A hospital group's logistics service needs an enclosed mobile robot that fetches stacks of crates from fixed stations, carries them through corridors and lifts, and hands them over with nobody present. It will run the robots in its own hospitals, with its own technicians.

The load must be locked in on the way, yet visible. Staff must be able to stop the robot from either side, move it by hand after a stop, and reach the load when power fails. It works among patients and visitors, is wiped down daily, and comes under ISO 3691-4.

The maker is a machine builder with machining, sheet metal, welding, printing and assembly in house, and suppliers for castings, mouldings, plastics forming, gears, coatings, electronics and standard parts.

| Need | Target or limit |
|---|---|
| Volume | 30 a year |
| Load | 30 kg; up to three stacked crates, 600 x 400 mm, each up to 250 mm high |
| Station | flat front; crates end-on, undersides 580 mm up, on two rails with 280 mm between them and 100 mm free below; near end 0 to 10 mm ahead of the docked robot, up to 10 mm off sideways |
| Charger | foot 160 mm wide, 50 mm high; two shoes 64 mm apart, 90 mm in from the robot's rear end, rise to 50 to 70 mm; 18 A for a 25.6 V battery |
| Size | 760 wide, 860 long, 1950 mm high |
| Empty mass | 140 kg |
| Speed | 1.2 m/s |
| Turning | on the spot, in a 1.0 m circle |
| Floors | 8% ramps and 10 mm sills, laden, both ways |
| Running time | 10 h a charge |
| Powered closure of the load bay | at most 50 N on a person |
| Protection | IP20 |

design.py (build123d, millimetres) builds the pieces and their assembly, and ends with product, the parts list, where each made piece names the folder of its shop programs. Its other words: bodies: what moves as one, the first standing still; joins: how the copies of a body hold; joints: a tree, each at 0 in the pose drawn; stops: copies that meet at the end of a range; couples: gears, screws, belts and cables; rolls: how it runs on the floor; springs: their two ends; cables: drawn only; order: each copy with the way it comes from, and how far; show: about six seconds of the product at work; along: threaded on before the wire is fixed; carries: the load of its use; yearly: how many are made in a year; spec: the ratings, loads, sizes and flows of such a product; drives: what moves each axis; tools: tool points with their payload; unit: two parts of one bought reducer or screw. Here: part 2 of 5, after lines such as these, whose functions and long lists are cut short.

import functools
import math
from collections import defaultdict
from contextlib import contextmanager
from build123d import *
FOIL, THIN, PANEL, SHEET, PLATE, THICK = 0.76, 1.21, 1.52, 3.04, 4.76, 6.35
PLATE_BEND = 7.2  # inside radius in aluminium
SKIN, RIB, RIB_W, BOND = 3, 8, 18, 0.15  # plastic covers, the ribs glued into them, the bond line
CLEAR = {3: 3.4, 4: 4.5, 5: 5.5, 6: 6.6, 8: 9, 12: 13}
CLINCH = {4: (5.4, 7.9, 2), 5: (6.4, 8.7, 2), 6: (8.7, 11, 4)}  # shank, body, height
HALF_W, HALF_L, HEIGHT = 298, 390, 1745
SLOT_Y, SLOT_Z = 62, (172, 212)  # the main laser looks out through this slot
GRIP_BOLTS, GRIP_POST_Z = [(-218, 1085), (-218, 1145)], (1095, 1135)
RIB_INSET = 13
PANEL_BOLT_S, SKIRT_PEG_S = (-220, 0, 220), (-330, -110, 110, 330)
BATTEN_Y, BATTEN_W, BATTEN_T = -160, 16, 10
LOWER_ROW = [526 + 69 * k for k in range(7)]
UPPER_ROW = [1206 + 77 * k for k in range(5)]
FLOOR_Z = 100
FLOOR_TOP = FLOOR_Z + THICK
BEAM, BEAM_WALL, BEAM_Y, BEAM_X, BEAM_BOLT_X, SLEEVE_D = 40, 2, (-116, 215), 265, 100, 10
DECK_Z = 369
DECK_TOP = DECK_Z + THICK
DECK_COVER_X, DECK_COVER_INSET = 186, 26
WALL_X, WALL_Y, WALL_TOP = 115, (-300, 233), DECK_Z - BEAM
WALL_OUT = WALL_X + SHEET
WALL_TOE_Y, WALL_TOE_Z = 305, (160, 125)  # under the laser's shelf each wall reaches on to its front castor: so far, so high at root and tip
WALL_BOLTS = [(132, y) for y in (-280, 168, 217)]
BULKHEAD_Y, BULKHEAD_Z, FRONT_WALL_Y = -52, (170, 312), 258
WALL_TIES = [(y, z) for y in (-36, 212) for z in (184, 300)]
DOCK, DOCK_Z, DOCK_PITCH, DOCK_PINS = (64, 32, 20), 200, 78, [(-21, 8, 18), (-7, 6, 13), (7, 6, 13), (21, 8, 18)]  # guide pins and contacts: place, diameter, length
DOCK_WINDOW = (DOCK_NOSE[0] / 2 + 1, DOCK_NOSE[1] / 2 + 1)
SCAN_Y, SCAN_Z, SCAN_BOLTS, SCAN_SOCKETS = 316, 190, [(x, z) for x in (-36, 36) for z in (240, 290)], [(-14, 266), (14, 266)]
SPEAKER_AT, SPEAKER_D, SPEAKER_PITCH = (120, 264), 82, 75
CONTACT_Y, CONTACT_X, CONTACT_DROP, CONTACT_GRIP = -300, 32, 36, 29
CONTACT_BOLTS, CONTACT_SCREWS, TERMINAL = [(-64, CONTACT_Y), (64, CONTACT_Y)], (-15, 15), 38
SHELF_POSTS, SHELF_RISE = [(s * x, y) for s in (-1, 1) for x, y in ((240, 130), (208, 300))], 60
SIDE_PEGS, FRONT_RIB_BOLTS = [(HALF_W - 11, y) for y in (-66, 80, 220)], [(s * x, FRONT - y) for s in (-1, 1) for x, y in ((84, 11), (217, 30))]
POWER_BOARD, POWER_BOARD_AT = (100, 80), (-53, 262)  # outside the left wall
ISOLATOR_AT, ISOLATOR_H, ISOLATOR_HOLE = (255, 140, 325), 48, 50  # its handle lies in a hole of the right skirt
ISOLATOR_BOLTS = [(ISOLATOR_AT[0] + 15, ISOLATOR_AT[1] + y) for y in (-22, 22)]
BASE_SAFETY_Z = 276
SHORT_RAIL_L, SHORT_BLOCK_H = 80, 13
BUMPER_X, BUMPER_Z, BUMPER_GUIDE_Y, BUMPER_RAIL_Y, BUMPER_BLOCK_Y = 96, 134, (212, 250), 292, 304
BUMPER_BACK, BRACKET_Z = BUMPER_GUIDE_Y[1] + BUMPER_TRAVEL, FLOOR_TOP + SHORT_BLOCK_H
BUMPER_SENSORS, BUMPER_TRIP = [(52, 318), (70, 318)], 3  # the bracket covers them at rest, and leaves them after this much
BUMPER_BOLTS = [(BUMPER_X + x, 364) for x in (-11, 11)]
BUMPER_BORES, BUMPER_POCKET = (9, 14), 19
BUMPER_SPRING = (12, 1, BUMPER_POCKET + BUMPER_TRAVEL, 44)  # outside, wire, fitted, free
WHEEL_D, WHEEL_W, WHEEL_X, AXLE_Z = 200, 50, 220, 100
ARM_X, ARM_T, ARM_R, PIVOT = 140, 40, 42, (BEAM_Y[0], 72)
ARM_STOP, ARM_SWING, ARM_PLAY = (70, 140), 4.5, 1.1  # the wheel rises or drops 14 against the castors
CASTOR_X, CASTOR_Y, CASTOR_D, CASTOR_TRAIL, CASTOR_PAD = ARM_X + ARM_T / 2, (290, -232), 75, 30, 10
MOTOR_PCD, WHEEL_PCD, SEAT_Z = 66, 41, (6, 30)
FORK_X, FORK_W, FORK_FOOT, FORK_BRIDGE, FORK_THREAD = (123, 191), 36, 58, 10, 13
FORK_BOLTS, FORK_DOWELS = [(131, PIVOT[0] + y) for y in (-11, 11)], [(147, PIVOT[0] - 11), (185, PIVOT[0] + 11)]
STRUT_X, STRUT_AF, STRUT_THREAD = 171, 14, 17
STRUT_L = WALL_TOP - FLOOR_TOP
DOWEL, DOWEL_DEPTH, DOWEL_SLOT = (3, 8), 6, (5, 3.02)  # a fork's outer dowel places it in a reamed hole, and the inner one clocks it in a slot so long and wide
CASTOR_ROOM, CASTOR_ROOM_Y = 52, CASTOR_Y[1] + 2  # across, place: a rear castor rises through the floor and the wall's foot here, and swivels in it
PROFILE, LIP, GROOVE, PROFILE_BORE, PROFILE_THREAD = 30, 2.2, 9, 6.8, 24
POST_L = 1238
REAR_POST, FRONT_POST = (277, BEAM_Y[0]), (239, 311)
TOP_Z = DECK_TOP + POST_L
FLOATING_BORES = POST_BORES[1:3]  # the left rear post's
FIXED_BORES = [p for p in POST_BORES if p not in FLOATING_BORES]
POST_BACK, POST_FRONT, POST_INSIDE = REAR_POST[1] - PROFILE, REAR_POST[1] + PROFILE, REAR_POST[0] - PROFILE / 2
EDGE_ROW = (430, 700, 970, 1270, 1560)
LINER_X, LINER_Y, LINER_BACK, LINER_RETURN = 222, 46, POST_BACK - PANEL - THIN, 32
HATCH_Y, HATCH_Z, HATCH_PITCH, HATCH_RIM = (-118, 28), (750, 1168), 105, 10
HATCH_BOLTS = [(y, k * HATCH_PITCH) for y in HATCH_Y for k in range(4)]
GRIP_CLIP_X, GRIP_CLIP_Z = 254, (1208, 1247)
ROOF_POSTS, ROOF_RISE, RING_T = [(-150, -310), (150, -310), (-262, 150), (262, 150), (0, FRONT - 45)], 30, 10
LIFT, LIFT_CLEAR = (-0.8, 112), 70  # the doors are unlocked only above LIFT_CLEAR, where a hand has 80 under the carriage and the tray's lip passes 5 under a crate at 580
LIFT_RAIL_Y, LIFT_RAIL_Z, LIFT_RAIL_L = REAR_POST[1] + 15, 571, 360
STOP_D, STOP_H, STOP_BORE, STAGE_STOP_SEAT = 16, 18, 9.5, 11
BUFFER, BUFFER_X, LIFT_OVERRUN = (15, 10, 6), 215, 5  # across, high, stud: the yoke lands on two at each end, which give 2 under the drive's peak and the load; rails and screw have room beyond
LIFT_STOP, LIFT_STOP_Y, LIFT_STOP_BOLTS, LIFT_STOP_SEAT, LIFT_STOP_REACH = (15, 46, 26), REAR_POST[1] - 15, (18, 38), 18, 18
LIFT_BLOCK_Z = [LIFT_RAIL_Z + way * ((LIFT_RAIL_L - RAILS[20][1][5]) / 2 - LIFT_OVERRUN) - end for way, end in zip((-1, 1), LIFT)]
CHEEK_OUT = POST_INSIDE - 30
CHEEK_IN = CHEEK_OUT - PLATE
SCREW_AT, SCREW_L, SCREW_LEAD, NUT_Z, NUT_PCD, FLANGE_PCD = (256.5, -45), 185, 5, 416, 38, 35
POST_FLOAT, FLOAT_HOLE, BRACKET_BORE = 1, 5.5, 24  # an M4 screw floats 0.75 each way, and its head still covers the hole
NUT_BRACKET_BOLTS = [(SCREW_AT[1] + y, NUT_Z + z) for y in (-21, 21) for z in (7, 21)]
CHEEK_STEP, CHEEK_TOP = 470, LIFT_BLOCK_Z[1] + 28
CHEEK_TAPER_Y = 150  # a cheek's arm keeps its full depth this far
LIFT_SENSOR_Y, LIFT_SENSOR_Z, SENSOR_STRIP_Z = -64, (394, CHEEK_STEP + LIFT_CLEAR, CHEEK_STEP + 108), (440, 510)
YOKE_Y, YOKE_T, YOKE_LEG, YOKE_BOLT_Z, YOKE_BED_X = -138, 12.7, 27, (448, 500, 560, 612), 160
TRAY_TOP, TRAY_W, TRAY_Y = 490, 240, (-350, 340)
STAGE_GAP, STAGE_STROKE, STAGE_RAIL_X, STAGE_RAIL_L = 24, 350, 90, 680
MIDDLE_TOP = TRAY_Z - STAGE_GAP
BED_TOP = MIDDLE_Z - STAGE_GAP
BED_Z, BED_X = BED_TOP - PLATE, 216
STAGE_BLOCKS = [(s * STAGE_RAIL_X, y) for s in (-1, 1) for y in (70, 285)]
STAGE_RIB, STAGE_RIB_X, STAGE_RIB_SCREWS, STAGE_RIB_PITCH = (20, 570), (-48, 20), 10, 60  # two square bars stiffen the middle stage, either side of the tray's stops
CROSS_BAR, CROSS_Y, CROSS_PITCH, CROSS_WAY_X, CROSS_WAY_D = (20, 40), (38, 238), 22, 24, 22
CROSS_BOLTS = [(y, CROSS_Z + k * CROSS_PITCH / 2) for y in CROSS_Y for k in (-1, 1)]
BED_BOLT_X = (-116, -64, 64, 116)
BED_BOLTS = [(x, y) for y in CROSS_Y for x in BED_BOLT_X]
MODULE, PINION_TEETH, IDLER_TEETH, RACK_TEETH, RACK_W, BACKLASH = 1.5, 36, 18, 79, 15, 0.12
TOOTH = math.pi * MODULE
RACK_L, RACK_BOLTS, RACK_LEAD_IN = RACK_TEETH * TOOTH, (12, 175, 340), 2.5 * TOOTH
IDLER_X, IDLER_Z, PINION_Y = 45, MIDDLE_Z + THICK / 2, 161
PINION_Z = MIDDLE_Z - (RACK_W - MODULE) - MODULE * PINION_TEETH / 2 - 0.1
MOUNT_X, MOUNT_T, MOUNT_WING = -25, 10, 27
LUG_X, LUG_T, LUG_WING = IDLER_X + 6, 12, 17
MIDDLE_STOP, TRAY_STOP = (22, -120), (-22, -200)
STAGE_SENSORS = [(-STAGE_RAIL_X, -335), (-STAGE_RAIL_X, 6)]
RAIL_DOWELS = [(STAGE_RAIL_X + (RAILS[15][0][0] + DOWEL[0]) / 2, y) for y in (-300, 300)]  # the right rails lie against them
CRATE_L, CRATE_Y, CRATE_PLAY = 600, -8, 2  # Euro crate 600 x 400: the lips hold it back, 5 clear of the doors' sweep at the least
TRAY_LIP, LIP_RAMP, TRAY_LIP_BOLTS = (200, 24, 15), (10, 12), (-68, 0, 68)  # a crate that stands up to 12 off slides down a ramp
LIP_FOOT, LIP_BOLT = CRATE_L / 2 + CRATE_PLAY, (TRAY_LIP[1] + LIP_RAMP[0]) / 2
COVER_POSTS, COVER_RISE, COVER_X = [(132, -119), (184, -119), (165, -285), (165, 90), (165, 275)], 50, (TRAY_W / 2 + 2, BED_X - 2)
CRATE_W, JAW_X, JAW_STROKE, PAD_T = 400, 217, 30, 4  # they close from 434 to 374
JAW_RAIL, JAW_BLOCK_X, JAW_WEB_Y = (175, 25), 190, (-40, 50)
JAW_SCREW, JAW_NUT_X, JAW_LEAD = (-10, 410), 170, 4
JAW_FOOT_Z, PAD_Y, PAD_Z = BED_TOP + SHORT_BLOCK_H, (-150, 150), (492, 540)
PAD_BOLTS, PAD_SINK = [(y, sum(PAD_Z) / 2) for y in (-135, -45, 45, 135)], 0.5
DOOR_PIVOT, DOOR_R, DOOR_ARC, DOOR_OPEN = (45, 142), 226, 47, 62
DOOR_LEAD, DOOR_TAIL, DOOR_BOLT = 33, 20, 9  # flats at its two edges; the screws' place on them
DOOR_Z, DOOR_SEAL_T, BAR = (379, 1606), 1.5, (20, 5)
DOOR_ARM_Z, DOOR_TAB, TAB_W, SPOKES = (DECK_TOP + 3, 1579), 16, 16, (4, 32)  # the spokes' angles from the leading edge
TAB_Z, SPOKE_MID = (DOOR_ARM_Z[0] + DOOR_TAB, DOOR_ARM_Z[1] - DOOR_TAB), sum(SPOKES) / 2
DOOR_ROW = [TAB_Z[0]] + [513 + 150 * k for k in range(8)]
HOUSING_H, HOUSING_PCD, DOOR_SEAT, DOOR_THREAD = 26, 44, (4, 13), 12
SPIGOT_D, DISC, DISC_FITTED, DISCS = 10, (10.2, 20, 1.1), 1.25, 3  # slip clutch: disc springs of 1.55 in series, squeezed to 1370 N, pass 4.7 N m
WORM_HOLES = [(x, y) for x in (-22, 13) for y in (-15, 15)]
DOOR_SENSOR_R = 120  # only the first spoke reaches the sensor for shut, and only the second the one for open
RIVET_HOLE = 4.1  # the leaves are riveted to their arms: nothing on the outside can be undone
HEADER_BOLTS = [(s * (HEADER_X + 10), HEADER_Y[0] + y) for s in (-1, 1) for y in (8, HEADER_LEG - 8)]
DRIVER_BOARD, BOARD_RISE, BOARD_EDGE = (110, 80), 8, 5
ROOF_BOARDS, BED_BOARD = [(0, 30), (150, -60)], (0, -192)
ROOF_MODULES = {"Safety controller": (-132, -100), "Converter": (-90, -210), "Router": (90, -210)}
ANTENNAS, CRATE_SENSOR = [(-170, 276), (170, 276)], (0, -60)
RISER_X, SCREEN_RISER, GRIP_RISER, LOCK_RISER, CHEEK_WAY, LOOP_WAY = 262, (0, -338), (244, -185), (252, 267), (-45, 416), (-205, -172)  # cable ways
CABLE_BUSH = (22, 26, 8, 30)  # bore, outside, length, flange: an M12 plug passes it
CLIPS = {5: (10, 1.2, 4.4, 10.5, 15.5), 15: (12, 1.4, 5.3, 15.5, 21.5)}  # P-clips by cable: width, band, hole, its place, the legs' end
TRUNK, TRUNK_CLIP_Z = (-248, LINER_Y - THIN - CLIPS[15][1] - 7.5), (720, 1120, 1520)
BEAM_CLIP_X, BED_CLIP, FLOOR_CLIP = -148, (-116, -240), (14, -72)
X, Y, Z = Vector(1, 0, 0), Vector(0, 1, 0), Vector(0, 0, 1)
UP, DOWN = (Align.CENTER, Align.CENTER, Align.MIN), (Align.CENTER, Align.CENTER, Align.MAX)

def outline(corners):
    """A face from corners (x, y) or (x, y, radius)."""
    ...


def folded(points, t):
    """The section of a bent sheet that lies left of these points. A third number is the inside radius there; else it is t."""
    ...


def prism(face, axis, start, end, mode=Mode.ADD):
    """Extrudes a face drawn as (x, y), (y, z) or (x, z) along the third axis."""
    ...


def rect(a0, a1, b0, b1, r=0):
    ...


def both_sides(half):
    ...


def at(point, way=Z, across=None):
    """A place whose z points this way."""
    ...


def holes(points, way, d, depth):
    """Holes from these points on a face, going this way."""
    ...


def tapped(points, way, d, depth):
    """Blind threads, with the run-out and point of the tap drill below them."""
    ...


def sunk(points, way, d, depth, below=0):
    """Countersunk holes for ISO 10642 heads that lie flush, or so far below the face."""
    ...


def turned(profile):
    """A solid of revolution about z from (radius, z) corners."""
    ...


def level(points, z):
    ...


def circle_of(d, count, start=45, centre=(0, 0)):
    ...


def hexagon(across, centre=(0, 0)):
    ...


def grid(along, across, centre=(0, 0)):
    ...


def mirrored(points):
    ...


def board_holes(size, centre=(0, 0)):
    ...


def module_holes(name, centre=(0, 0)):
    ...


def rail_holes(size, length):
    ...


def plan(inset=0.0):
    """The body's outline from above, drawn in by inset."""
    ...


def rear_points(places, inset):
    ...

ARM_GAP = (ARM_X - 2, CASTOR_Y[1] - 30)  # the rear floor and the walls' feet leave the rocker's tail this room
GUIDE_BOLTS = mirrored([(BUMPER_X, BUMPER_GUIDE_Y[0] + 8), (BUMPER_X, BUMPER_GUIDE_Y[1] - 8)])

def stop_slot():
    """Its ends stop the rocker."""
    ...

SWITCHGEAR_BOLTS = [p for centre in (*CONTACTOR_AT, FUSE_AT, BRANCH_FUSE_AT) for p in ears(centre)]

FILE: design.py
def wall(bolts, d):
    over, (inside, tail), (back, front), (root, tip) = FLOOR_TOP + 10, ARM_GAP, WALL_Y, WALL_TOE_Z
    with BuildPart() as sheet:
        prism(folded([(WALL_OUT + 25, FLOOR_TOP + SHEET), (WALL_OUT, FLOOR_TOP + SHEET), (WALL_OUT, WALL_TOP), (BEAM_BOLT_X - 12, WALL_TOP)], SHEET), "y", back, WALL_TOE_Y)
        prism(outline([(front, root, 10), (WALL_TOE_Y, tip), (WALL_TOE_Y, WALL_TOP), (front, WALL_TOP)]), "x", 0, WALL_OUT, Mode.SUBTRACT)
        prism(outline([(-58, 0), (152, 0), (152, over + 3, 1.9), (148, over + 3, 1.9), (148, FLOOR_TOP + 6.2), (48, FLOOR_TOP + 6.2), (48, 160, 44), (-48, 160, 44), (-48, over + 3), (-58, over + 3, 2)]), "x", WALL_X - 1, WALL_OUT + 30, Mode.SUBTRACT)
        prism(rect(inside, WALL_OUT + 30, tail, 0, 2), "z", FLOOR_TOP, over, Mode.SUBTRACT)
        holes([(CASTOR_X, CASTOR_ROOM_Y, FLOOR_TOP)], Z, CASTOR_ROOM, SHEET)
        prism(stop_slot(), "x", WALL_X, WALL_OUT, Mode.SUBTRACT)
        holes(level(WALL_BOLTS, FLOOR_TOP), Z, CLINCH[6][0], SHEET)
        holes(level(FORK_BOLTS, FLOOR_TOP), Z, CLEAR[6], SHEET)
        holes([(BEAM_BOLT_X, y, WALL_TOP) for y in BEAM_Y], -Z, CLINCH[6][0], SHEET)
        holes([(WALL_X, y, z) for y, z in WALL_TIES], X, CLEAR[5], SHEET)
        holes([(WALL_X, *SPEAKER_AT)], X, SPEAKER_D + 1, SHEET)
        holes([(WALL_X, y, z) for y, z in grid(SPEAKER_PITCH, SPEAKER_PITCH, SPEAKER_AT)], X, 3, SHEET)
        holes([(WALL_X, y, z) for y, z in bolts], X, d, SHEET)
        prism(rect(-270, -135, 150, 295, 25), "x", WALL_X, WALL_OUT, Mode.SUBTRACT)
        prism(rect(-4, 62, 186, 284, 12), "x", WALL_X, WALL_OUT, Mode.SUBTRACT)  # cable way
    return sheet.part


def make_right_wall():
    return wall(SWITCHGEAR_BOLTS, CLINCH[4][0])


def make_left_wall():
    return mirror(wall(board_holes(POWER_BOARD[::-1], POWER_BOARD_AT), 3), Plane.YZ)


BULKHEAD_BOLTS = module_holes("Safety controller", (0, BASE_SAFETY_Z)) + mirrored([(DOCK_PITCH / 2, DOCK_Z)])


def dock_window(z):
    wide, high = DOCK_WINDOW
    return rect(-wide, wide, z - high, z + high, 5)


def make_bulkhead():
    with BuildPart() as bulkhead:
        prism(folded(both_sides([(WALL_X, BULKHEAD_Y + 26), (WALL_X, BULKHEAD_Y - SHEET)])[::-1], SHEET), "z", *BULKHEAD_Z)
        for side in (-1, 1):
            holes([(side * WALL_X, y, z) for y, z in WALL_TIES[:2]], -side * X, CLINCH[5][0], SHEET)
        holes([(x, BULKHEAD_Y, z) for x, z in BULKHEAD_BOLTS], -Y, CLINCH[4][0], SHEET)
        prism(dock_window(DOCK_Z), "y", BULKHEAD_Y - SHEET, BULKHEAD_Y, Mode.SUBTRACT)
    return bulkhead.part


def make_isolator_bracket():
    x, y, z = ISOLATOR_AT
    with BuildPart() as bracket:
        prism(folded([(x + 23, DECK_Z), (x, DECK_Z), (x, z - 28)], SHEET), "y", y - 30, y + 30)
        holes([ISOLATOR_AT], X, 22.3, SHEET)
        holes(level(ISOLATOR_BOLTS, DECK_Z), -Z, CLEAR[4], SHEET)
    return bracket.part


def make_front_wall():
    with BuildPart() as sheet:
        prism(folded(both_sides([(WALL_X, WALL_TIES[2][0] - 11), (WALL_X, WALL_Y[1] - 2), (58, FRONT_WALL_Y)]), SHEET), "z", BULKHEAD_Z[0] + 4, BULKHEAD_Z[1])
        for side in (-1, 1):
            holes([(side * WALL_X, y, z) for y, z in WALL_TIES[2:]], -side * X, CLINCH[5][0], SHEET)
        holes([(x, FRONT_WALL_Y, z) for x, z in SCAN_BOLTS], -Y, CLEAR[5], SHEET)
        prism(Pos(0, SCAN_SOCKETS[0][1]) * rect(-27, 27, -13, 13, 12), "y", FRONT_WALL_Y - SHEET, FRONT_WALL_Y, Mode.SUBTRACT)  # for the laser's two plugs
    return sheet.part


BEAM_CLIP_BOLT = BEAM_CLIP_X + CLIPS[5][3]


def beam(bolts, pilots=()):
    with BuildPart() as tube:
        prism(rect(-BEAM / 2, BEAM / 2, 0, BEAM, 3) - rect(BEAM_WALL - BEAM / 2, BEAM / 2 - BEAM_WALL, BEAM_WALL, BEAM - BEAM_WALL, 1), "x", -BEAM_X, BEAM_X)
        holes(mirrored([(x, 0, 0) for x in bolts]), Z, CLEAR[6], BEAM)
        holes(mirrored([(x, 0, BEAM) for x in bolts]), -Z, SLEEVE_D + 0.2, BEAM_WALL)
        for x in pilots:
            holes([(x, 0, 0)], Z, 2.7, BEAM_WALL)
    return tube.part


def make_cross_beam():
    return beam([BEAM_BOLT_X])


def make_pivot_beam():
    """It lies over the rockers' pivots, and under the rear posts."""
    return beam([BEAM_BOLT_X, STRUT_X], [BEAM_CLIP_BOLT])


def make_beam_sleeve():
    """Keeps a bolt from crushing the tube."""
    bore, top = CLEAR[6] / 2, BEAM - BEAM_WALL
    with BuildPart() as tube:
        add(turned([(bore, 0), (SLEEVE_D / 2 - 0.4, 0), (SLEEVE_D / 2, 0.4), (SLEEVE_D / 2, top), (bore, top)]))
    return tube.part


DECK_BOLTS = mirrored([(BEAM_BOLT_X, y) for y in BEAM_Y] + [(STRUT_X, PIVOT[0])])
SKIRT_PEGS = rear_points(SKIRT_PEG_S, RIB_INSET) + mirrored(SIDE_PEGS)
BUFFERS = mirrored([(BUFFER_X, YOKE_Y + YOKE_T / 2)])


def post_holes(t):
    r = CLEAR[8] / 2
    holes(level(FIXED_BORES, 0), Z, 2 * r, t)
    for x, y in FLOATING_BORES:
        prism(rect(x - r - POST_FLOAT, x + r + POST_FLOAT, y - r, y + r, r), "z", 0, t, Mode.SUBTRACT)


def make_deck_plate():
    with BuildPart() as deck:
        prism(plan(SKIN + 1), "z", 0, THICK)
        post_holes(THICK)
        sunk(level(DECK_BOLTS, THICK), -Z, 6, THICK)
        sunk(level(FRONT_RIB_BOLTS, THICK), -Z, 4, THICK)
        holes(level(rear_points(PANEL_BOLT_S, RIB_INSET) + SKIRT_PEGS + ISOLATOR_BOLTS + BUFFERS, 0), Z, 4, THICK)
        holes(level(mirrored([DOOR_PIVOT]), 0), Z, 17, THICK)
        holes(level([SCREW_AT], 0), Z, 24, THICK)
        holes(level(circle_of(NUT_PCD, 4, centre=SCREW_AT), 0), Z, FLOAT_HOLE, THICK)
        holes(level([TRUNK, LOOP_WAY], 0), Z, CABLE_BUSH[1], THICK)
        for x0, x1, y0, y1 in ((-165, 165, -330, -156), (-165, 165, -76, 108), (-140, 140, 256, 326), (-165, -78, 126, 180), (78, 165, 126, 180)):
            prism(rect(x0, x1, y0, y1, 24), "z", 0, THICK, Mode.SUBTRACT)
    return deck.part


def make_deck_cover():
    """Bonded over the deck's openings: the bay has a closed floor that can be wiped."""
    with BuildPart() as cover:
        prism(plan(DECK_COVER_INSET), "z", 0, FOIL)
        prism(rect(-DECK_COVER_X, DECK_COVER_X, -HALF_L, HALF_L), "z", 0, FOIL, Mode.INTERSECT)
        holes(level(DECK_BOLTS, 0), Z, 15, FOIL)
        holes(level(mirrored([DOOR_PIVOT]), 0), Z, 25, FOIL)
    return cover.part


def make_laser_shelf():
    back, inner = 88, WALL_OUT + 6
    with BuildPart() as shelf:
        prism(plan(RIB_W + 2), "z", 0, THIN)
        prism(rect(-HALF_W, HALF_W, back + 10, HALF_L), "z", 0, THIN, Mode.INTERSECT)
        prism(folded([(back, SLOT_Z[1] - SLOT_Z[0] + 8), (back, 0), (back + 10, 0)], THIN), "x", -HALF_W + RIB_W + 2, HALF_W - RIB_W - 2)
        prism(rect(-inner, inner, 0, WALL_Y[1] + 3, 3), "z", 0, 60, Mode.SUBTRACT)
        prism(rect(-52, 52, SCAN_Y - 52, HALF_L + 60, 50), "z", 0, THIN, Mode.SUBTRACT)
        holes(level(SHELF_POSTS, 0), Z, CLEAR[4], THIN)
    return shelf.part


def make_contact_block():
    """Drawn down from the floor. It holds the contacts below the top of the dock's notch."""
    bolts = [(x, 0, CONTACT_DROP) for x, _ in CONTACT_BOLTS]
    with BuildPart() as block:
        prism(rect(-76, 76, -26, 26, 6), "z", 0, CONTACT_DROP)
        holes(bolts, -Z, CLEAR[5], CONTACT_DROP)
        holes(bolts, -Z, 10, CONTACT_DROP - CONTACT_GRIP)
        tapped(mirrored([(CONTACT_X, y, CONTACT_DROP) for y in CONTACT_SCREWS]), -Z, 4, 13)
    return block.part


def make_charge_contact():
    with BuildPart() as contact:
        prism(rect(-18, 18, -28, TERMINAL + 13, 5), "z", 0, PLATE)
        sunk([(0, y, 0) for y in (*CONTACT_SCREWS, TERMINAL)], Z, 4, PLATE)
    return contact.part


def make_bumper_guide():
    """Seats the spring and ends the stroke both ways. The pin is loose in it: a ball rail guides the bumper."""
    deep, rise = BUMPER_GUIDE_Y[1] - BUMPER_GUIDE_Y[0], BUMPER_Z - FLOOR_TOP
    with BuildPart() as guide:
        prism(rect(-12, 12, -rise, 12, 2), "z", 0, deep)
        holes([(0, 0, 0)], Z, BUMPER_BORES[0], deep)
        holes([(0, 0, deep)], -Z, BUMPER_BORES[1], BUMPER_POCKET)
        tapped([(0, -rise, y - BUMPER_GUIDE_Y[0]) for _, y in GUIDE_BOLTS[:2]], Y, 5, 12)
    return guide.part


BUMPER_BLOCK_BOLTS = grid(20, 20, (BUMPER_X, BUMPER_BLOCK_Y))


def make_right_bumper_bracket():
    x0, x1, front, flag = BUMPER_X - 17, BUMPER_X + 17, BUMPER_BOLTS[0][1] + 8, BUMPER_SENSORS[0][1] + BUMPER_TRIP
    with BuildPart() as bracket:
        prism(folded([(BUMPER_BACK, BUMPER_Z + 10), (BUMPER_BACK, BRACKET_Z), (front, BRACKET_Z)], SHEET), "x", x0, x1)
        prism(outline([(x0, flag), (BUMPER_SENSORS[0][0] - 8, flag, 2), (BUMPER_SENSORS[0][0] - 8, flag - 20, 6), (x0, flag - 20)]), "z", BRACKET_Z, BRACKET_Z + SHEET)
        holes([(BUMPER_X, BUMPER_BACK, BUMPER_Z)], Y, 6, SHEET)
        holes(level(BUMPER_BLOCK_BOLTS, BRACKET_Z), Z, CLEAR[3], SHEET)
        holes(level(BUMPER_BOLTS, BRACKET_Z), Z, CLEAR[4], SHEET)
    return bracket.part


def make_left_bumper_bracket():
    return mirror(make_right_bumper_bracket(), Plane.YZ)


# ------------------------------------------------------------------ drive units
def make_right_swing_arm():
    """Drawn about the axle, with z along it from the motor's face. Its tail passes through the fork, and ends over the castor."""
    pivot, nose, castor = (PIVOT[0], PIVOT[1] - AXLE_Z), (ARM_STOP[0], ARM_STOP[1] - AXLE_Z), CASTOR_Y[1]
    neck, pad = 2 * pivot[1] + ARM_R, FLOOR_Z - AXLE_Z
    with BuildPart() as arm:
        prism(outline([(castor - 22, pad, 2), (castor + 25, pad, 12), (pivot[0] - 34, -ARM_R, 20), (ARM_R, -ARM_R, ARM_R - 0.1), (ARM_R, 14, 14), (nose[0] + 11, nose[1] - 9, 10), (nose[0] + 11, nose[1] + 11, 10),
                       (-ARM_R, ARM_R, 38), (-ARM_R, neck, 16), (pivot[0] - 28, neck, 12), (pivot[0] - 58, pad + CASTOR_PAD, 12), (castor - 22, pad + CASTOR_PAD, 2)]), "z", 0, ARM_T)
        add(turned([(0, 0), (24, 0), (23.5, 0.5), (23.5, 2.2), (20.5, 2.2), (20.5, SEAT_Z[0]), (23.5, SEAT_Z[0]), (23.5, SEAT_Z[1]), (24.75, SEAT_Z[1]), (24.75, SEAT_Z[1] + 1.85),
                    (23.5, SEAT_Z[1] + 1.85), (23.5, ARM_T - 0.5), (24, ARM_T), (0, ARM_T)]), mode=Mode.SUBTRACT)  # H7 seat for two 6005, groove to DIN 472
        holes([(*pivot, 0)], Z, 14, ARM_T)
        holes(level(circle_of(MOTOR_PCD, 4), 0), Z, CLEAR[5], ARM_T)
        holes(level(circle_of(MOTOR_PCD, 4), ARM_T), -Z, 10, 6)
        tapped([(*nose, 0)], Z, 8, 16)
        holes([(castor, pad, ARM_T / 2)], Y, 12.5, CASTOR_PAD)
    return arm.part


def make_left_swing_arm():
    return mirror(make_right_swing_arm(), Plane.YZ)


HUB_FACE = WHEEL_X - WHEEL_W / 2 + 4 - ARM_X


def make_wheel_hub():
    with BuildPart() as hub:
        add(turned([(7, 3), (7.5, 2.5), (11.9, 2.5), (12.5, 3.1), (12.5, SEAT_Z[0] - 1.3), (11.95, SEAT_Z[0] - 1.3), (11.95, SEAT_Z[0]), (12.5, SEAT_Z[0]), (12.5, SEAT_Z[1] - 1.1), (12.2, SEAT_Z[1] - 1.1), (12.2, SEAT_Z[1]), (15, SEAT_Z[1]), (16, SEAT_Z[1] + 3), (16, ARM_T + 2),
                    (26.5, ARM_T + 2), (27, ARM_T + 2.5), (27, HUB_FACE - 0.5), (26.5, HUB_FACE), (13, HUB_FACE), (13, HUB_FACE + 5), (12.5, HUB_FACE + 5.5), (7.5, HUB_FACE + 5.5), (7, HUB_FACE + 5)]))  # k5 for two 6005, groove to DIN 471
        prism(rect(0, 9.3, -2.5, 2.5), "z", 0, HUB_FACE + 6, Mode.SUBTRACT)  # keyway, DIN 6885
        holes(level(circle_of(WHEEL_PCD, 4), HUB_FACE), -Z, 6, HUB_FACE - ARM_T - 2)
    return hub.part


THROAT_X = (ARM_X - ARM_PLAY, ARM_X + ARM_T + ARM_PLAY)
PIN_L, PIN_SET_X = FORK_X[1] - FORK_X[0], (THROAT_X[1] + FORK_X[1]) / 2

def make_pivot_fork():
    """Drawn about the pivot's place in plan. Its two bores are reamed in line."""
    bridge = FLOOR_Z - FORK_BRIDGE
    with BuildPart() as fork:
        prism(rect(*FORK_X, -FORK_W / 2, FORK_W / 2, 2), "z", FORK_FOOT, FLOOR_Z)
        prism(rect(*THROAT_X, FORK_FOOT, bridge), "y", -FORK_W, FORK_W, Mode.SUBTRACT)
        add(at((FORK_X[1], 0, PIVOT[1]), -X) * turned([(0, 0), (6.5, 0), (6, 0.5), (6, PIN_L), (0, PIN_L)]), mode=Mode.SUBTRACT)
        holes([(PIN_SET_X, 0, FORK_FOOT)], Z, 5, PIVOT[1] - FORK_FOOT)
        sunk([(STRUT_X, 0, bridge)], Z, 6, FORK_BRIDGE)
        tapped([(x, y - PIVOT[0], FLOOR_Z) for x, y in FORK_BOLTS], -Z, 6, FORK_THREAD)
        holes([(x, y - PIVOT[0], FLOOR_Z) for x, y in FORK_DOWELS], -Z, DOWEL[0], DOWEL_DEPTH)
    return fork.part


def make_strut():
    """Takes the pivot's load straight up into the beam."""
    with BuildPart() as strut:
        prism(hexagon(STRUT_AF), "z", 0, STRUT_L)
        tapped([(0, 0, 0)], Z, 6, STRUT_THREAD)
        tapped([(0, 0, STRUT_L)], -Z, 6, STRUT_THREAD)
    return strut.part


def make_pivot_pin():
    with BuildPart() as pin:
        Cylinder(5.98, PIN_L, align=UP)
        chamfer(pin.edges().filter_by(GeomType.CIRCLE), 0.8)
    return pin.part


def make_bumper_spring():
    outer, wire, fitted, _ = BUMPER_SPRING
    with BuildPart() as spring:
        add(turned([(outer / 2 - wire, 0), (outer / 2, 0), (outer / 2, fitted), (outer / 2 - wire, fitted)]))
    return spring.part


# ------------------------------------------------------------------ frame
def profile_corners(cells):
    """Aluminium profile 30 x 30 or 30 x 60 with 8 mm slots."""
    half, long = PROFILE / 2, PROFILE * cells / 2
    slot = [(-4.1, 0), (-4.1, LIP), (-8.25, LIP), (-8.25, 5), (-4.2, GROOVE), (4.2, GROOVE), (8.25, 5), (8.25, LIP), (4.1, LIP), (4.1, 0)]
    corners = []
    for way, reach, length in ((Vector(0, -1), long, half), (Vector(1, 0), half, long), (Vector(0, 1), long, half), (Vector(-1, 0), half, long)):
        along = Z.cross(way)
        for k in range(round(2 * length / PROFILE)):
            corners += [way * (reach - deep) + along * (PROFILE * k + half - length + u) for u, deep in slot]
        corners += [way * reach + along * (length - 2), way * (reach - 2) + along * length]
    return [(round(p.X, 3), round(p.Y, 3)) for p in corners]


PROFILE_CORE = both_sides([(4.9, -9), (9.2, -4.75), (13, -4.75), (13, 4.75), (9.2, 4.75), (4.9, 9)])
CORNER_BORE = 4.2


def corner_bores(cells):
    return grid(PROFILE - 7, PROFILE * cells - 7)


def profile_bores(cells):
    return [(0, PROFILE * (k - (cells - 1) / 2)) for k in range(cells)]


def profile_bar(cells, length):
    bores = profile_bores(cells)
    with BuildPart() as bar:
        prism(outline(profile_corners(cells)), "z", 0, length)
        if cells > 1:
            prism(outline(PROFILE_CORE), "z", 0, length, Mode.SUBTRACT)
        holes(level(bores, 0), Z, PROFILE_BORE, length)
        holes(level(corner_bores(cells), 0), Z, CORNER_BORE, length)
        holes(level(bores, 0), Z, 8, PROFILE_THREAD)
        holes(level(bores, length), -Z, 8, PROFILE_THREAD)
    return bar.part


def make_rear_post():
    return profile_bar(2, POST_L)


def make_front_post():
    return profile_bar(1, POST_L)


def door_spot(side, point, angle=0.0):
    """A point given about a door's pivot, with y toward the front, turned open by angle."""
    p = Vector(point).rotate(Axis.Z, -angle)
    return (side * (DOOR_PIVOT[0] + p.X), DOOR_PIVOT[1] + p.Y)


DOOR_SENSORS = [door_spot(side, (0, DOOR_SENSOR_R), angle) for side in (-1, 1) for angle in (SPOKES[0], SPOKES[1] + DOOR_OPEN)]
WORM_BOLTS = [(side * DOOR_PIVOT[0] - y, DOOR_PIVOT[1] - x) for side in (-1, 1) for x, y in WORM_HOLES]
HOUSING_BOLTS = [p for side in (-1, 1) for p in circle_of(HOUSING_PCD, 3, 270, (side * DOOR_PIVOT[0], DOOR_PIVOT[1]))]
CRATE_SENSOR_BOLTS = [(CRATE_SENSOR[0] + d, CRATE_SENSOR[1]) for d in (-24, 24)]
ROOF_WAYS = [SCREEN_RISER, TRUNK] + mirrored([GRIP_RISER, LOCK_RISER])
LINER_BOLT, TRUNK_CLIP_X = (LINER_X + 14, -10), -TRUNK[0] - CLIPS[15][3]


def make_top_plate():
    with BuildPart() as top:
        prism(plan(SKIN + 1), "z", 0, PLATE)
        post_holes(PLATE)
        holes(level(rear_points(PANEL_BOLT_S, RIB_INSET) + ROOF_POSTS + mirrored([LINER_BOLT]), 0), Z, CLEAR[4], PLATE)
        holes(level(mirrored([DOOR_PIVOT]), 0), Z, 13.5, PLATE)
        sunk(level(WORM_BOLTS, 0), Z, 4, PLATE)
        holes(level(HOUSING_BOLTS + CRATE_SENSOR_BOLTS + HEADER_BOLTS + [p for name, centre in ROOF_MODULES.items() for p in module_holes(name, centre)], 0), Z, 4, PLATE)
        holes(level([p for centre in ROOF_BOARDS for p in board_holes(DRIVER_BOARD, centre)], 0), Z, 3, PLATE)
        holes(level(DOOR_SENSORS, 0), Z, 8, PLATE)  # M8 x 1
        holes(level(ANTENNAS, 0), Z, 6, PLATE)
        holes(level([CRATE_SENSOR], 0), Z, 16, PLATE)
        holes(level(ROOF_WAYS, 0), Z, CABLE_BUSH[1], PLATE)
        for side in (-1, 1):
            prism(rect(side * (RISER_X - 17), side * (RISER_X + 21), -62, 6, 10), "z", 0, PLATE, Mode.SUBTRACT)  # cable ways
        for centre in (*ROOF_BOARDS, ROOF_MODULES["Safety controller"], ROOF_MODULES["Router"]):
            prism(Pos(*centre) * rect(-42, 42, -26, 26, 10), "z", 0, PLATE, Mode.SUBTRACT)  # air for what stands above
    return top.part


FINGER = 25  # the least gap that crushes no finger, ISO 13854
APRON_X, APRON_Y = JAW_X + PAD_T + PLATE + 2.7, (LIFT_RAIL_Y + 28, LINER_Y - 6)
APRON_Z = (CHEEK_STEP + LIFT[1] + FINGER, PAD_Z[1] + LIFT[1] + FINGER)  # a finger's room over the cheek and over the jaw, with the lift at its top
LINER_JAW = APRON_Z[1] + 14


def make_right_liner():
    """Its apron hangs behind the jaw and hides the lift's drive: while the doors are open, the jaw rises along it and passes no edge."""
    back, batten = LINER_BACK, HALF_W - SKIN - BOND - BATTEN_T
    with BuildPart() as liner:
        prism(folded([(LINER_X + LINER_RETURN, LINER_Y), (LINER_X, LINER_Y), (LINER_X, back), (batten - THIN, back), (batten - THIN, BATTEN_Y - 9)], THIN), "z", DECK_TOP + 10, TOP_Z - 10)
        prism(folded([(LINER_X + 24, TOP_Z), (LINER_X, TOP_Z), (LINER_X, TOP_Z - 10)], THIN), "y", LINER_BOLT[1] - 15, LINER_BOLT[1] + 15)
        prism(rect(back - 1, LINER_Y + 1, DECK_TOP, LINER_JAW), "x", LINER_X - 1, LINER_X + LINER_RETURN + 1, Mode.SUBTRACT)  # the carriage and its jaw rise here
        prism(folded([(LINER_X, LINER_JAW), (LINER_X, LINER_JAW - 3), (APRON_X, APRON_Z[1]), (APRON_X, APRON_Z[0])], THIN), "y", *APRON_Y)
        for z in HATCH_Z:
            prism(rect(HATCH_Y[0] + HATCH_RIM, HATCH_Y[1] - HATCH_RIM, z, z + HATCH_BOLTS[-1][1], 10), "x", LINER_X, LINER_X + THIN, Mode.SUBTRACT)
            holes([(LINER_X, y, z + rise) for y, rise in HATCH_BOLTS], X, CLINCH[4][0], THIN)
        holes([(GRIP_CLIP_X, back, z) for z in GRIP_CLIP_Z], Y, CLINCH[4][0], THIN)
        holes([(REAR_POST[0], back, z) for z in EDGE_ROW + GRIP_POST_Z], Y, CLEAR[4], THIN)
        holes([(batten, BATTEN_Y, z) for z in LOWER_ROW + UPPER_ROW], -X, 3.9, THIN)
        holes([(*LINER_BOLT, TOP_Z)], -Z, CLINCH[4][0], THIN)
        holes([(TRUNK_CLIP_X, LINER_Y, z) for z in TRUNK_CLIP_Z], -Y, CLEAR[5], THIN)
    return liner.part


def make_left_liner():
    return mirror(make_right_liner(), Plane.YZ)


def make_hatch():
    """The lift's motor lies behind the lower ones, the stop buttons and side lasers behind the upper."""
    bolts = [(y - sum(HATCH_Y) / 2, z) for y, z in HATCH_BOLTS]
    with BuildPart() as hatch:
        prism(rect(bolts[0][0] - HATCH_RIM, bolts[-1][0] + HATCH_RIM, -HATCH_RIM, bolts[-1][1] + HATCH_RIM, 6), "z", 0, THIN)
        holes(level(bolts, 0), Z, CLEAR[4], THIN)
    return hatch.part


# ------------------------------------------------------------------ lift
LIFT_BLOCK_BOLTS = [p for z in LIFT_BLOCK_Z for p in grid(32, 36, (LIFT_RAIL_Y, z))]
JAW_MOTOR_BOLTS = [(JAW_SCREW[0] + y, JAW_SCREW[1] - x) for x, y in WORM_HOLES]


YOKE_MID = YOKE_Y + YOKE_T / 2
YOKE_BOLTS, YOKE_BED_BOLTS = [(YOKE_MID, z) for z in YOKE_BOLT_Z], mirrored([(YOKE_BED_X, YOKE_MID)])


def cheek(driven):
    """Drawn from its outer face. The screws on its inner face are sunk, for the jaw and the liner to pass."""
    low, back, front, arm, tab = BED_Z - CROSS_BAR[1], YOKE_Y + YOKE_T + 0.5, LIFT_RAIL_Y + 24, JAW_FOOT_Z - 2, YOKE_BOLT_Z[0] - 11
    end = CROSS_Y[1] + 11
    with BuildPart() as plate:
        prism(outline([(back, low, 3), (end, low, 3), (end, arm, 10), (CHEEK_TAPER_Y, CHEEK_STEP, 40), (front, CHEEK_STEP, 6),
                       (front, CHEEK_TOP, 6), (YOKE_Y - 5, CHEEK_TOP, 6), (YOKE_Y - 5, tab, 4), (back, tab, 3)]), "z", -PLATE, 0)
        sunk(level(LIFT_BLOCK_BOLTS + NUT_BRACKET_BOLTS * driven, -PLATE), Z, 5, PLATE)
        sunk(level(YOKE_BOLTS, -PLATE), Z, 6, PLATE)
        holes(level(CROSS_BOLTS, 0), -Z, CLEAR[6], PLATE)
        holes(level([JAW_SCREW], 0), -Z, 10 if driven else 13.5, PLATE)
        if not driven:
            holes(level(JAW_MOTOR_BOLTS, 0), -Z, CLEAR[4], PLATE)
            holes(level([CHEEK_WAY], 0), -Z, CABLE_BUSH[1], PLATE)
    return plate.part


def make_right_cheek():
    return cheek(True)


def make_left_cheek():
    return mirror(cheek(False), Plane.XY)


def make_yoke():
    """Ties the cheeks together at the rail blocks, and so carries the moment of a load that is lifted at one side."""
    low, out = BED_Z - CROSS_BAR[1], CHEEK_OUT + YOKE_LEG
    with BuildPart() as yoke:
        prism(outline(both_sides([(40, low + 12, 8), (60, low, 8), (out, low, 6), (out, YOKE_BOLT_Z[2], 20), (out - 5, CHEEK_TOP, 4), (CHEEK_OUT, CHEEK_TOP, 2), (CHEEK_OUT, BED_Z, 8)])), "z", 0, YOKE_T)
        for side in (-1, 1):
            tapped([(side * CHEEK_OUT, z, YOKE_T / 2) for z in YOKE_BOLT_Z], side * X, 6, 14)
        tapped([(x, BED_Z, YOKE_T / 2) for x, _ in YOKE_BED_BOLTS], -Y, 5, 9)
    return yoke.part


def make_cross_bar():
    t, high = CROSS_BAR
    with BuildPart() as bar:
        Box(2 * CHEEK_IN, t, high)
        tapped([(x, 0, high / 2) for x in BED_BOLT_X], -Z, 5, 9)
        for side in (-1, 1):
            tapped([(side * CHEEK_IN, 0, k * CROSS_PITCH / 2) for k in (-1, 1)], -side * X, 6, 13)
        holes([(CROSS_WAY_X, -t / 2, 0)], Y, CROSS_WAY_D, t)  # cable way
    return bar.part


def make_nut_bracket():
    back = CHEEK_OUT - SCREW_AT[0]
    with BuildPart() as bracket:
        prism(outline([(back, -27), (22, -27, 14), (22, 27, 14), (back, 27)]), "z", 0, 28)
        add(turned([(0, 0), (14.55, 0), (14.05, 0.5), (14.05, 27.5), (14.55, 28), (0, 28)]), mode=Mode.SUBTRACT)
        tapped(level(circle_of(NUT_PCD, 4), 0), Z, 5, 12)
        tapped([(back, y - SCREW_AT[1], z - NUT_Z) for y, z in NUT_BRACKET_BOLTS], X, 5, 10)
    return bracket.part


def make_thrust_housing():
    with BuildPart() as housing:
        add(turned([(14.5, 0), (23.5, 0), (24, 0.5), (24, 18.5), (23.5, 19), (11, 19), (11, 16), (14, 16), (14, 0.5)]))  # H7 for two 6001
        holes(level(circle_of(NUT_PCD, 4), 0), Z, 4, 19)
    return housing.part


def make_steady_housing():
    with BuildPart() as housing:
        add(turned([(13.5, 0), (22, 0), (22.5, 0.5), (22.5, 10.5), (22, 11), (10.5, 11), (10.5, 8.5), (13, 8.5), (13, 0.5)]))  # H7 for a floating 6000
        holes(level(circle_of(FLANGE_PCD, 4), 0), Z, 4, 11)
    return housing.part


POST_BRACKET_Z = (-20, -40)


def make_screw_bracket():
    back, x0, x1 = POST_FRONT - SCREW_AT[1], POST_INSIDE + 1 - SCREW_AT[0], REAR_POST[0] + 14 - SCREW_AT[0]
    with BuildPart() as bracket:
        prism(folded([(23, 0), (back, 0), (back, POST_BRACKET_Z[1] - 8)], SHEET), "x", -22.5, x1)
        prism(outline([(x0, back - 1), (x1, back - 1), (x1, 0), (14, 23, 6), (-22.5, 23, 8), (-22.5, -23, 8), (x0, -26, 4)]), "z", -50, 0, Mode.INTERSECT)
        holes([(0, 0, 0)], -Z, BRACKET_BORE, SHEET)
        holes(level(circle_of(FLANGE_PCD, 4), 0), -Z, FLOAT_HOLE, SHEET)
        holes([(REAR_POST[0] - SCREW_AT[0], back, z) for z in POST_BRACKET_Z], Y, CLEAR[5], SHEET)
    return bracket.part


COUPLING_L, COUPLING_SET = 30, (5, 25)


def make_coupling():
    with BuildPart() as coupling:
        add(turned([(4.4, 0), (9.5, 0), (10, 0.5), (10, COUPLING_L - 0.5), (9.5, COUPLING_L), (4.4, COUPLING_L), (4, COUPLING_L - 0.4), (4, 0.4)]))
        holes([(10, 0, z) for z in COUPLING_SET], -X, 4, 10)
    return coupling.part


def make_sensor_strip():
    with BuildPart() as strip:
        prism(folded([(-REAR_POST[0] - 10, POST_FRONT), (2 - POST_INSIDE, POST_FRONT), (2 - POST_INSIDE, LIFT_SENSOR_Y + 11)], SHEET), "z", LIFT_SENSOR_Z[0] - 12, LIFT_SENSOR_Z[-1] + 12)
        holes([(-REAR_POST[0], POST_FRONT, z) for z in SENSOR_STRIP_Z], Y, CLEAR[4], SHEET)
        holes([(2 - POST_INSIDE, LIFT_SENSOR_Y, z) for z in LIFT_SENSOR_Z], -X, 8, SHEET)  # M8 x 1
    return strip.part


def make_lift_stop():
    """Stands out from the post over the yoke's leg, with a buffer in its lower end."""
    wide, long, high = LIFT_STOP
    with BuildPart() as stop:
        prism(rect(-wide / 2, wide / 2, 0, long, 1), "z", 0, high)
        holes([(0, y, 0) for y in LIFT_STOP_BOLTS], Z, CLEAR[5], high)
        holes([(0, y, high) for y in LIFT_STOP_BOLTS], -Z, STOP_BORE, high - LIFT_STOP_SEAT)
        tapped([(0, 0, LIFT_STOP_REACH)], Y, 4, BUFFER[2] + 2)
    return stop.part


def make_stage_stop():
    bore, seat = CLEAR[4] / 2, STAGE_STOP_SEAT
    with BuildPart() as stop:
        add(turned([(bore, 0), (STOP_D / 2, 0), (STOP_D / 2, STOP_H - 0.5), (STOP_D / 2 - 0.5, STOP_H), (STOP_BORE / 2, STOP_H), (STOP_BORE / 2, seat), (bore, seat)]))
    return stop.part


# ------------------------------------------------------------------ telescope
STAGE_BLOCK_BOLTS = [p for centre in STAGE_BLOCKS for p in grid(38, 30, centre)]
STAGE_RAIL_BOLTS = mirrored([(STAGE_RAIL_X, y) for y in rail_holes(15, STAGE_RAIL_L)])
FIXED_RACK_BOLTS = [(IDLER_X, d - RACK_LEAD_IN) for d in RACK_BOLTS]
DRIVE_RACK_BOLTS = [(0, PINION_Y + RACK_LEAD_IN - d) for d in RACK_BOLTS]
TRAY_RACK_BOLTS = [(IDLER_X, RACK_LEAD_IN - d) for d in RACK_BOLTS]
STAGE_RIB_ROW = [STAGE_RIB_PITCH * (k - (STAGE_RIB_SCREWS - 1) / 2) for k in range(STAGE_RIB_SCREWS)]
STAGE_RIB_BOLTS = [(x, y) for x in STAGE_RIB_X for y in STAGE_RIB_ROW]
MOUNT_BOLTS = [(MOUNT_X + MOUNT_T / 2, PINION_Y + d) for d in (-MOUNT_WING - 3, MOUNT_WING + 3)]
LUG_BOLTS = [(LUG_X + LUG_T / 2, d) for d in (-LUG_WING - 5, LUG_WING + 5)]
JAW_RAIL_BOLTS = mirrored([(JAW_RAIL[0] + d, JAW_RAIL[1]) for d in rail_holes(12, SHORT_RAIL_L)])
LIP_BOLTS = [(x, CRATE_Y + way * (LIP_FOOT + LIP_BOLT)) for way in (-1, 1) for x in TRAY_LIP_BOLTS]
LINK = (24, 12)
BED_CLIP_BOLT = (BED_CLIP[0] + CLIPS[5][3], BED_CLIP[1])


def stops_round(striker):
    return [(striker[0], striker[1] - STOP_D), (striker[0], striker[1] + STAGE_STROKE + STOP_D)]


def make_bed_plate():
    with BuildPart() as bed:
        prism(outline(both_sides([(120, -352, 20), (BED_X, -290, 60), (BED_X, 262, 30), (120, 332, 80), (60, 348, 20)])), "z", 0, PLATE)
        holes(level(STAGE_BLOCK_BOLTS + BED_BOLTS + YOKE_BED_BOLTS, 0), Z, CLEAR[5], PLATE)
        holes(level(FIXED_RACK_BOLTS + MOUNT_BOLTS, 0), Z, CLEAR[4], PLATE)
        holes(level(stops_round(MIDDLE_STOP) + [BED_CLIP_BOLT] + mirrored(COVER_POSTS), 0), Z, 4, PLATE)
        holes(level(JAW_RAIL_BOLTS + board_holes(DRIVER_BOARD, BED_BOARD), 0), Z, 3, PLATE)
        holes(level(STAGE_SENSORS, 0), Z, 8, PLATE)  # M8 x 1
        prism(rect(-182, 12, PINION_Y - 24.5, PINION_Y + 24.5, 3), "z", 0, PLATE, Mode.SUBTRACT)
        prism(rect(-10, 12, PINION_Y - 30, PINION_Y + 30, 3), "z", 0, PLATE, Mode.SUBTRACT)
        for x0, x1, y0, y1 in ((-66, 66, -328, -248), (-100, 6, -108, -22), (-54, 30, 56, 122), (-54, 30, 264, 328), (-198, -132, -264, -154), (132, 198, -264, -154), (128, 198, 110, 214)):
            prism(rect(x0, x1, y0, y1, 16), "z", 0, PLATE, Mode.SUBTRACT)
        for side in (-1, 1):
            prism(Pos(side * (JAW_NUT_X - JAW_STROKE / 2), JAW_SCREW[0]) * rect(-(LINK[0] + JAW_STROKE) / 2, (LINK[0] + JAW_STROKE) / 2, -8, 8, 1.5), "z", 0, PLATE, Mode.SUBTRACT)
    return bed.part


def make_bed_cover():
    """Closes the bed beside the tray. The jaw moves in its notch."""
    (inner, outer), jaw = COVER_X, JAW_X - JAW_STROKE
    notch = [(outer, JAW_WEB_Y[0] - 3, 2), (jaw, JAW_WEB_Y[0] - 3, 3), (jaw, JAW_WEB_Y[1] + 3, 3), (outer, JAW_WEB_Y[1] + 3, 2)]
    with BuildPart() as cover:
        prism(outline([(inner, TRAY_Y[0], 4), (outer, -290, 60), *notch, (outer, 262, 30), (inner, 330, 4)]), "z", 0, THIN)
        holes(level(COVER_POSTS, 0), Z, CLEAR[4], THIN)
    return cover.part


def make_middle_stage():
    with BuildPart() as stage:
        prism(rect(-STAGE_RAIL_X - 26, STAGE_RAIL_X + 26, -STAGE_RAIL_L / 2, STAGE_RAIL_L / 2, 10), "z", 0, THICK)
        holes(level(STAGE_BLOCK_BOLTS, 0), Z, CLEAR[5], THICK)
        holes(level(STAGE_RAIL_BOLTS + LUG_BOLTS + stops_round(TRAY_STOP) + [MIDDLE_STOP], 0), Z, 4, THICK)
        holes(level(DRIVE_RACK_BOLTS, 0), Z, CLEAR[4], THICK)
        holes(level(RAIL_DOWELS, 0), Z, DOWEL[0], THICK)
        prism(rect(IDLER_X - 14, LUG_X + LUG_T + 2, -LUG_WING, LUG_WING, 2), "z", 0, THICK, Mode.SUBTRACT)
        holes(level(STAGE_RIB_BOLTS, 0), Z, CLEAR[6], THICK)
    return stage.part


def make_stage_rib():
    across, long = STAGE_RIB
    with BuildPart() as rib:
        Box(across, long, across, align=UP)
        tapped([(0, y, 0) for y in STAGE_RIB_ROW], Z, 6, 12)
    return rib.part


def make_tray():
    with BuildPart() as tray:
        prism(rect(-TRAY_W / 2, TRAY_W / 2, *TRAY_Y, 16), "z", 0, PLATE)
        holes(level(STAGE_RAIL_BOLTS + LIP_BOLTS + [TRAY_STOP], 0), Z, 4, PLATE)
        holes(level(RAIL_DOWELS, 0), Z, DOWEL[0], PLATE)
        sunk(level(TRAY_RACK_BOLTS, PLATE), -Z, 4, PLATE)
        for x, y in [(x, y) for x in (-62, 62) for y in (20, 170)]:
            prism(Pos(x, y) * rect(-9, 9, -20, 20, 2), "z", 0, PLATE, Mode.SUBTRACT)
    return tray.part


LIP_SECTION = [(0, 0), (TRAY_LIP[1], 0), TRAY_LIP[1:], (LIP_RAMP[0], TRAY_LIP[2]), (0, TRAY_LIP[2] - LIP_RAMP[1])]


def make_tray_lip():
    """Drawn from the face that the crate lies against."""
    long, _, high = TRAY_LIP
    with BuildPart() as lip:
        prism(outline(LIP_SECTION), "x", -long / 2, long / 2)
        sunk([(x, LIP_BOLT, high) for x in TRAY_LIP_BOLTS], -Z, 4, high)
    return lip.part


def make_rack():
    line, lean = RACK_W - MODULE, math.tan(math.radians(20))
    corners = [(0, 0), (RACK_L, 0), (RACK_L, RACK_W)]
    for k in range(RACK_TEETH - 1, -1, -1):
        middle, half = (k + 0.5) * TOOTH, TOOTH / 4 + BACKLASH / 2
        corners += [(middle + way * (half + rise * lean), line + rise) for way, rise in ((1, MODULE), (1, -1.25 * MODULE), (-1, -1.25 * MODULE), (-1, MODULE))]
    with BuildPart() as rack:
        prism(outline(corners + [(0, RACK_W)]), "y", -RACK_W / 2, RACK_W / 2)
        tapped([(d, 0, 0) for d in RACK_BOLTS], Z, 4, 7)
    return rack.part


def gear_face(teeth):
    """Involute spur teeth, 20 degrees, with a tooth on +x."""
    pitch = MODULE * teeth / 2
    base, root, tip = pitch * math.cos(math.radians(20)), pitch - 1.25 * MODULE, pitch + MODULE
    involute = lambda r: math.tan(a := math.acos(min(base / r, 1))) - a
    half = lambda r: (TOOTH / 2 - BACKLASH) / (2 * pitch) + involute(pitch) - involute(r)
    start = max(base, root)
    radii = [root] * (base > root) + [start + (tip - start) * k / 4 for k in range(5)]
    flanks = [(-half(r), r) for r in radii] + [(half(r), r) for r in reversed(radii)]
    return outline([(r * math.cos(a + 2 * math.pi * k / teeth), r * math.sin(a + 2 * math.pi * k / teeth)) for k in range(teeth) for a, r in flanks])


SHAFT_FLAT = 3  # from the axis of an 8 mm motor shaft


def make_drive_pinion():
    with BuildPart() as pinion:
        prism(gear_face(PINION_TEETH), "z", 0, 12)
        add(turned([(0, 12), (11, 12), (11, 19.5), (10.5, 20), (0, 20)]))
        prism((Face(Wire.make_circle(4)) & rect(-5, SHAFT_FLAT + 0.02, -5, 5)).face(), "z", 0, 20, Mode.SUBTRACT)  # D-bore for the motor's shaft
        add(turned([(0, 0), (4.4, 0), (2.9, 1.5), (2.9, 18.5), (4.4, 20), (0, 20)]), mode=Mode.SUBTRACT)
        holes([(11, 0, 16)], -X, 4, 11)
    return pinion.part


def make_idler():
    with BuildPart() as idler:
        prism(gear_face(IDLER_TEETH), "z", 0, 11.8)
        add(turned([(0, 0), (4.4, 0), (4, 0.4), (4, 11.4), (4.4, 11.8), (0, 11.8)]), mode=Mode.SUBTRACT)
    return idler.part


def make_motor_mount():
    wing = BED_Z - PINION_Z
    with BuildPart() as mount:
        prism(outline(both_sides([(22, -22, 8), (MOUNT_WING + 9, wing - 16, 4), (MOUNT_WING + 9, wing), (21, wing, 5), (21, 21, 4)])), "z", 0, MOUNT_T)
        holes([(0, 0, 0)], Z, 22.3, MOUNT_T)
        holes(level(circle_of(FLANGE_PCD, 4), 0), Z, CLEAR[4], MOUNT_T)
        holes(level(circle_of(FLANGE_PCD, 4), MOUNT_T), -Z, 8, 4.5)
        tapped([(y - PINION_Y, wing, MOUNT_T / 2) for _, y in MOUNT_BOLTS], -Y, 4, 9)
    return mount.part


def make_idler_lug():
    top = MIDDLE_TOP - IDLER_Z
    with BuildPart() as lug:
        prism(outline(both_sides([(LUG_WING - 5, -8, 4), (LUG_WING - 5, top, 2.5), (LUG_WING + 10, top), (LUG_WING + 10, top + 5, 1)])), "z", 0, LUG_T)
        holes([(0, 0, 0)], Z, 6, LUG_T)
        holes([(y, top + 5, LUG_T / 2) for _, y in LUG_BOLTS], -Y, CLEAR[4], 5)
    return lug.part


# ------------------------------------------------------------------ centring jaws
JAW_BLOCK_BOLTS = grid(20, 20, (JAW_BLOCK_X, JAW_RAIL[1]))
JAW_NUT_BOLTS = [(JAW_NUT_X + d, JAW_SCREW[0]) for d in (-7, 7)]
LINK_Z = JAW_SCREW[1] + 15


def make_right_jaw():
    back, (y0, y1) = JAW_X + PAD_T + PLATE, JAW_WEB_Y
    with BuildPart() as jaw:
        prism(folded([(JAW_NUT_X - 14, JAW_FOOT_Z), (back, JAW_FOOT_Z, PLATE_BEND), (back, PAD_Z[1])], PLATE), "y", *PAD_Y)
        prism(outline([(y0, BED_TOP), (y1, BED_TOP), (y1, PAD_Z[0], 6), (PAD_Y[1], PAD_Z[0], 6), (PAD_Y[1], PAD_Z[1], 6), (PAD_Y[0], PAD_Z[1], 6), (PAD_Y[0], PAD_Z[0], 6), (y0, PAD_Z[0], 6)]), "x", 0, HALF_W, Mode.INTERSECT)
        holes(level(JAW_BLOCK_BOLTS, JAW_FOOT_Z), Z, CLEAR[3], PLATE)
        holes(level(JAW_NUT_BOLTS, JAW_FOOT_Z), Z, CLEAR[4], PLATE)
        holes([(back, y, z) for y, z in PAD_BOLTS], -X, 3, PLATE)
    return jaw.part


def make_left_jaw():
    return mirror(make_right_jaw(), Plane.YZ)


def make_jaw_pad():
    half, high = (PAD_Y[1] - PAD_Y[0]) / 2, (PAD_Z[1] - PAD_Z[0]) / 2
    with BuildPart() as pad:
        prism(rect(-half, half, -high, high, 6), "z", 0, PAD_T)
        sunk([(y - sum(PAD_Y) / 2, 0, PAD_T) for y, _ in PAD_BOLTS], -Z, 3, PAD_T, PAD_SINK)
    return pad.part


def make_jaw_link():
    with BuildPart() as link:
        prism(rect(-LINK[0] / 2, LINK[0] / 2, -LINK[1] / 2, LINK[1] / 2, 2), "z", 0, JAW_FOOT_Z - LINK_Z)
        holes([(x - JAW_NUT_X, 0, 0) for x, _ in JAW_NUT_BOLTS], Z, CLEAR[4], JAW_FOOT_Z - LINK_Z)
    return link.part


# ------------------------------------------------------------------ doors, drawn about the right door's pivot
def on_tail(along, out):
    """A point on the flat at a leaf's trailing edge."""
    return tuple(Vector(along, out).rotate(Axis.Z, -DOOR_ARC))[:2]

def make_right_door():
    corner = (DOOR_R * math.tan(math.radians(DOOR_ARC / 2)), DOOR_R, DOOR_R - THIN)
    with BuildPart() as leaf:
        prism(folded([on_tail(DOOR_TAIL, DOOR_R), corner, (-DOOR_LEAD, DOOR_R)], THIN), "z", *DOOR_Z)
        holes([(-DOOR_BOLT, DOOR_R, z) for z in DOOR_ROW], -Y, CLEAR[4], THIN)
        holes([(*on_tail(DOOR_BOLT, DOOR_R), z) for z in DOOR_ROW], -Vector(on_tail(0, 1)), CLEAR[4], THIN)
        for angle in SPOKES:
            out = Y.rotate(Axis.Z, -angle)
            holes([out * (DOOR_R + 1) + Z * z for z in TAB_Z], -out, RIVET_HOLE, THIN + 2)
    return leaf.part


def make_left_door():
    return mirror(make_right_door(), Plane.YZ)


def make_door_bar():
    with BuildPart() as bar:
        prism(rect(-BAR[0] / 2, BAR[0] / 2, 0, BAR[1]), "z", *DOOR_Z)
        holes([(0, 0, z) for z in DOOR_ROW], Y, 4, BAR[1])
    return bar.part


def make_door_seal():
    with BuildPart() as seal:
        prism(rect(DOOR_BOLT + 0.5 - DOOR_PIVOT[0], DOOR_BOLT, *DOOR_Z), "z", 0, DOOR_SEAL_T)
        holes([(0, z, 0) for z in DOOR_ROW], Z, CLEAR[4], DOOR_SEAL_T)
    return seal.part


TAB_REACH = math.sqrt((DOOR_R - THIN) ** 2 - TAB_W ** 2 / 4)


def make_door_arm():
    """Two spokes, drawn evenly about y, with their tabs bent up."""
    reach, half, angle = TAB_REACH, TAB_W / 2, SPOKES[0] - SPOKE_MID
    spoke = lambda along, out: tuple(Vector(along, out).rotate(Axis.Z, angle))[:2]
    with BuildPart() as arm:
        prism(outline(both_sides([(16, -20, 16), spoke(half + 10, 60), spoke(half, reach - 30), spoke(half, reach - 14), spoke(-half, reach - 14), spoke(-half, reach - 30), (*spoke(-half - 6, 110), 8)])), "z", 0, SHEET)
        tab = Solid.extrude(Plane.YZ.offset(-half) * folded([(reach - 14, 0), (reach, 0), (reach, DOOR_TAB + 9)], SHEET), X * TAB_W) - Pos(0, reach, DOOR_TAB) * Cylinder(RIVET_HOLE / 2, 10, rotation=(90, 0, 0), mode=Mode.PRIVATE)
        add([tab.rotate(Axis.Z, way * angle) for way in (-1, 1)])
        holes([(0, 0, 0)], Z, SPIGOT_D + 0.1, SHEET)
    return arm.part


SPINDLE_SEAT = [TOP_Z - HOUSING_H + z - DOOR_ARM_Z[1] for z in DOOR_SEAT]
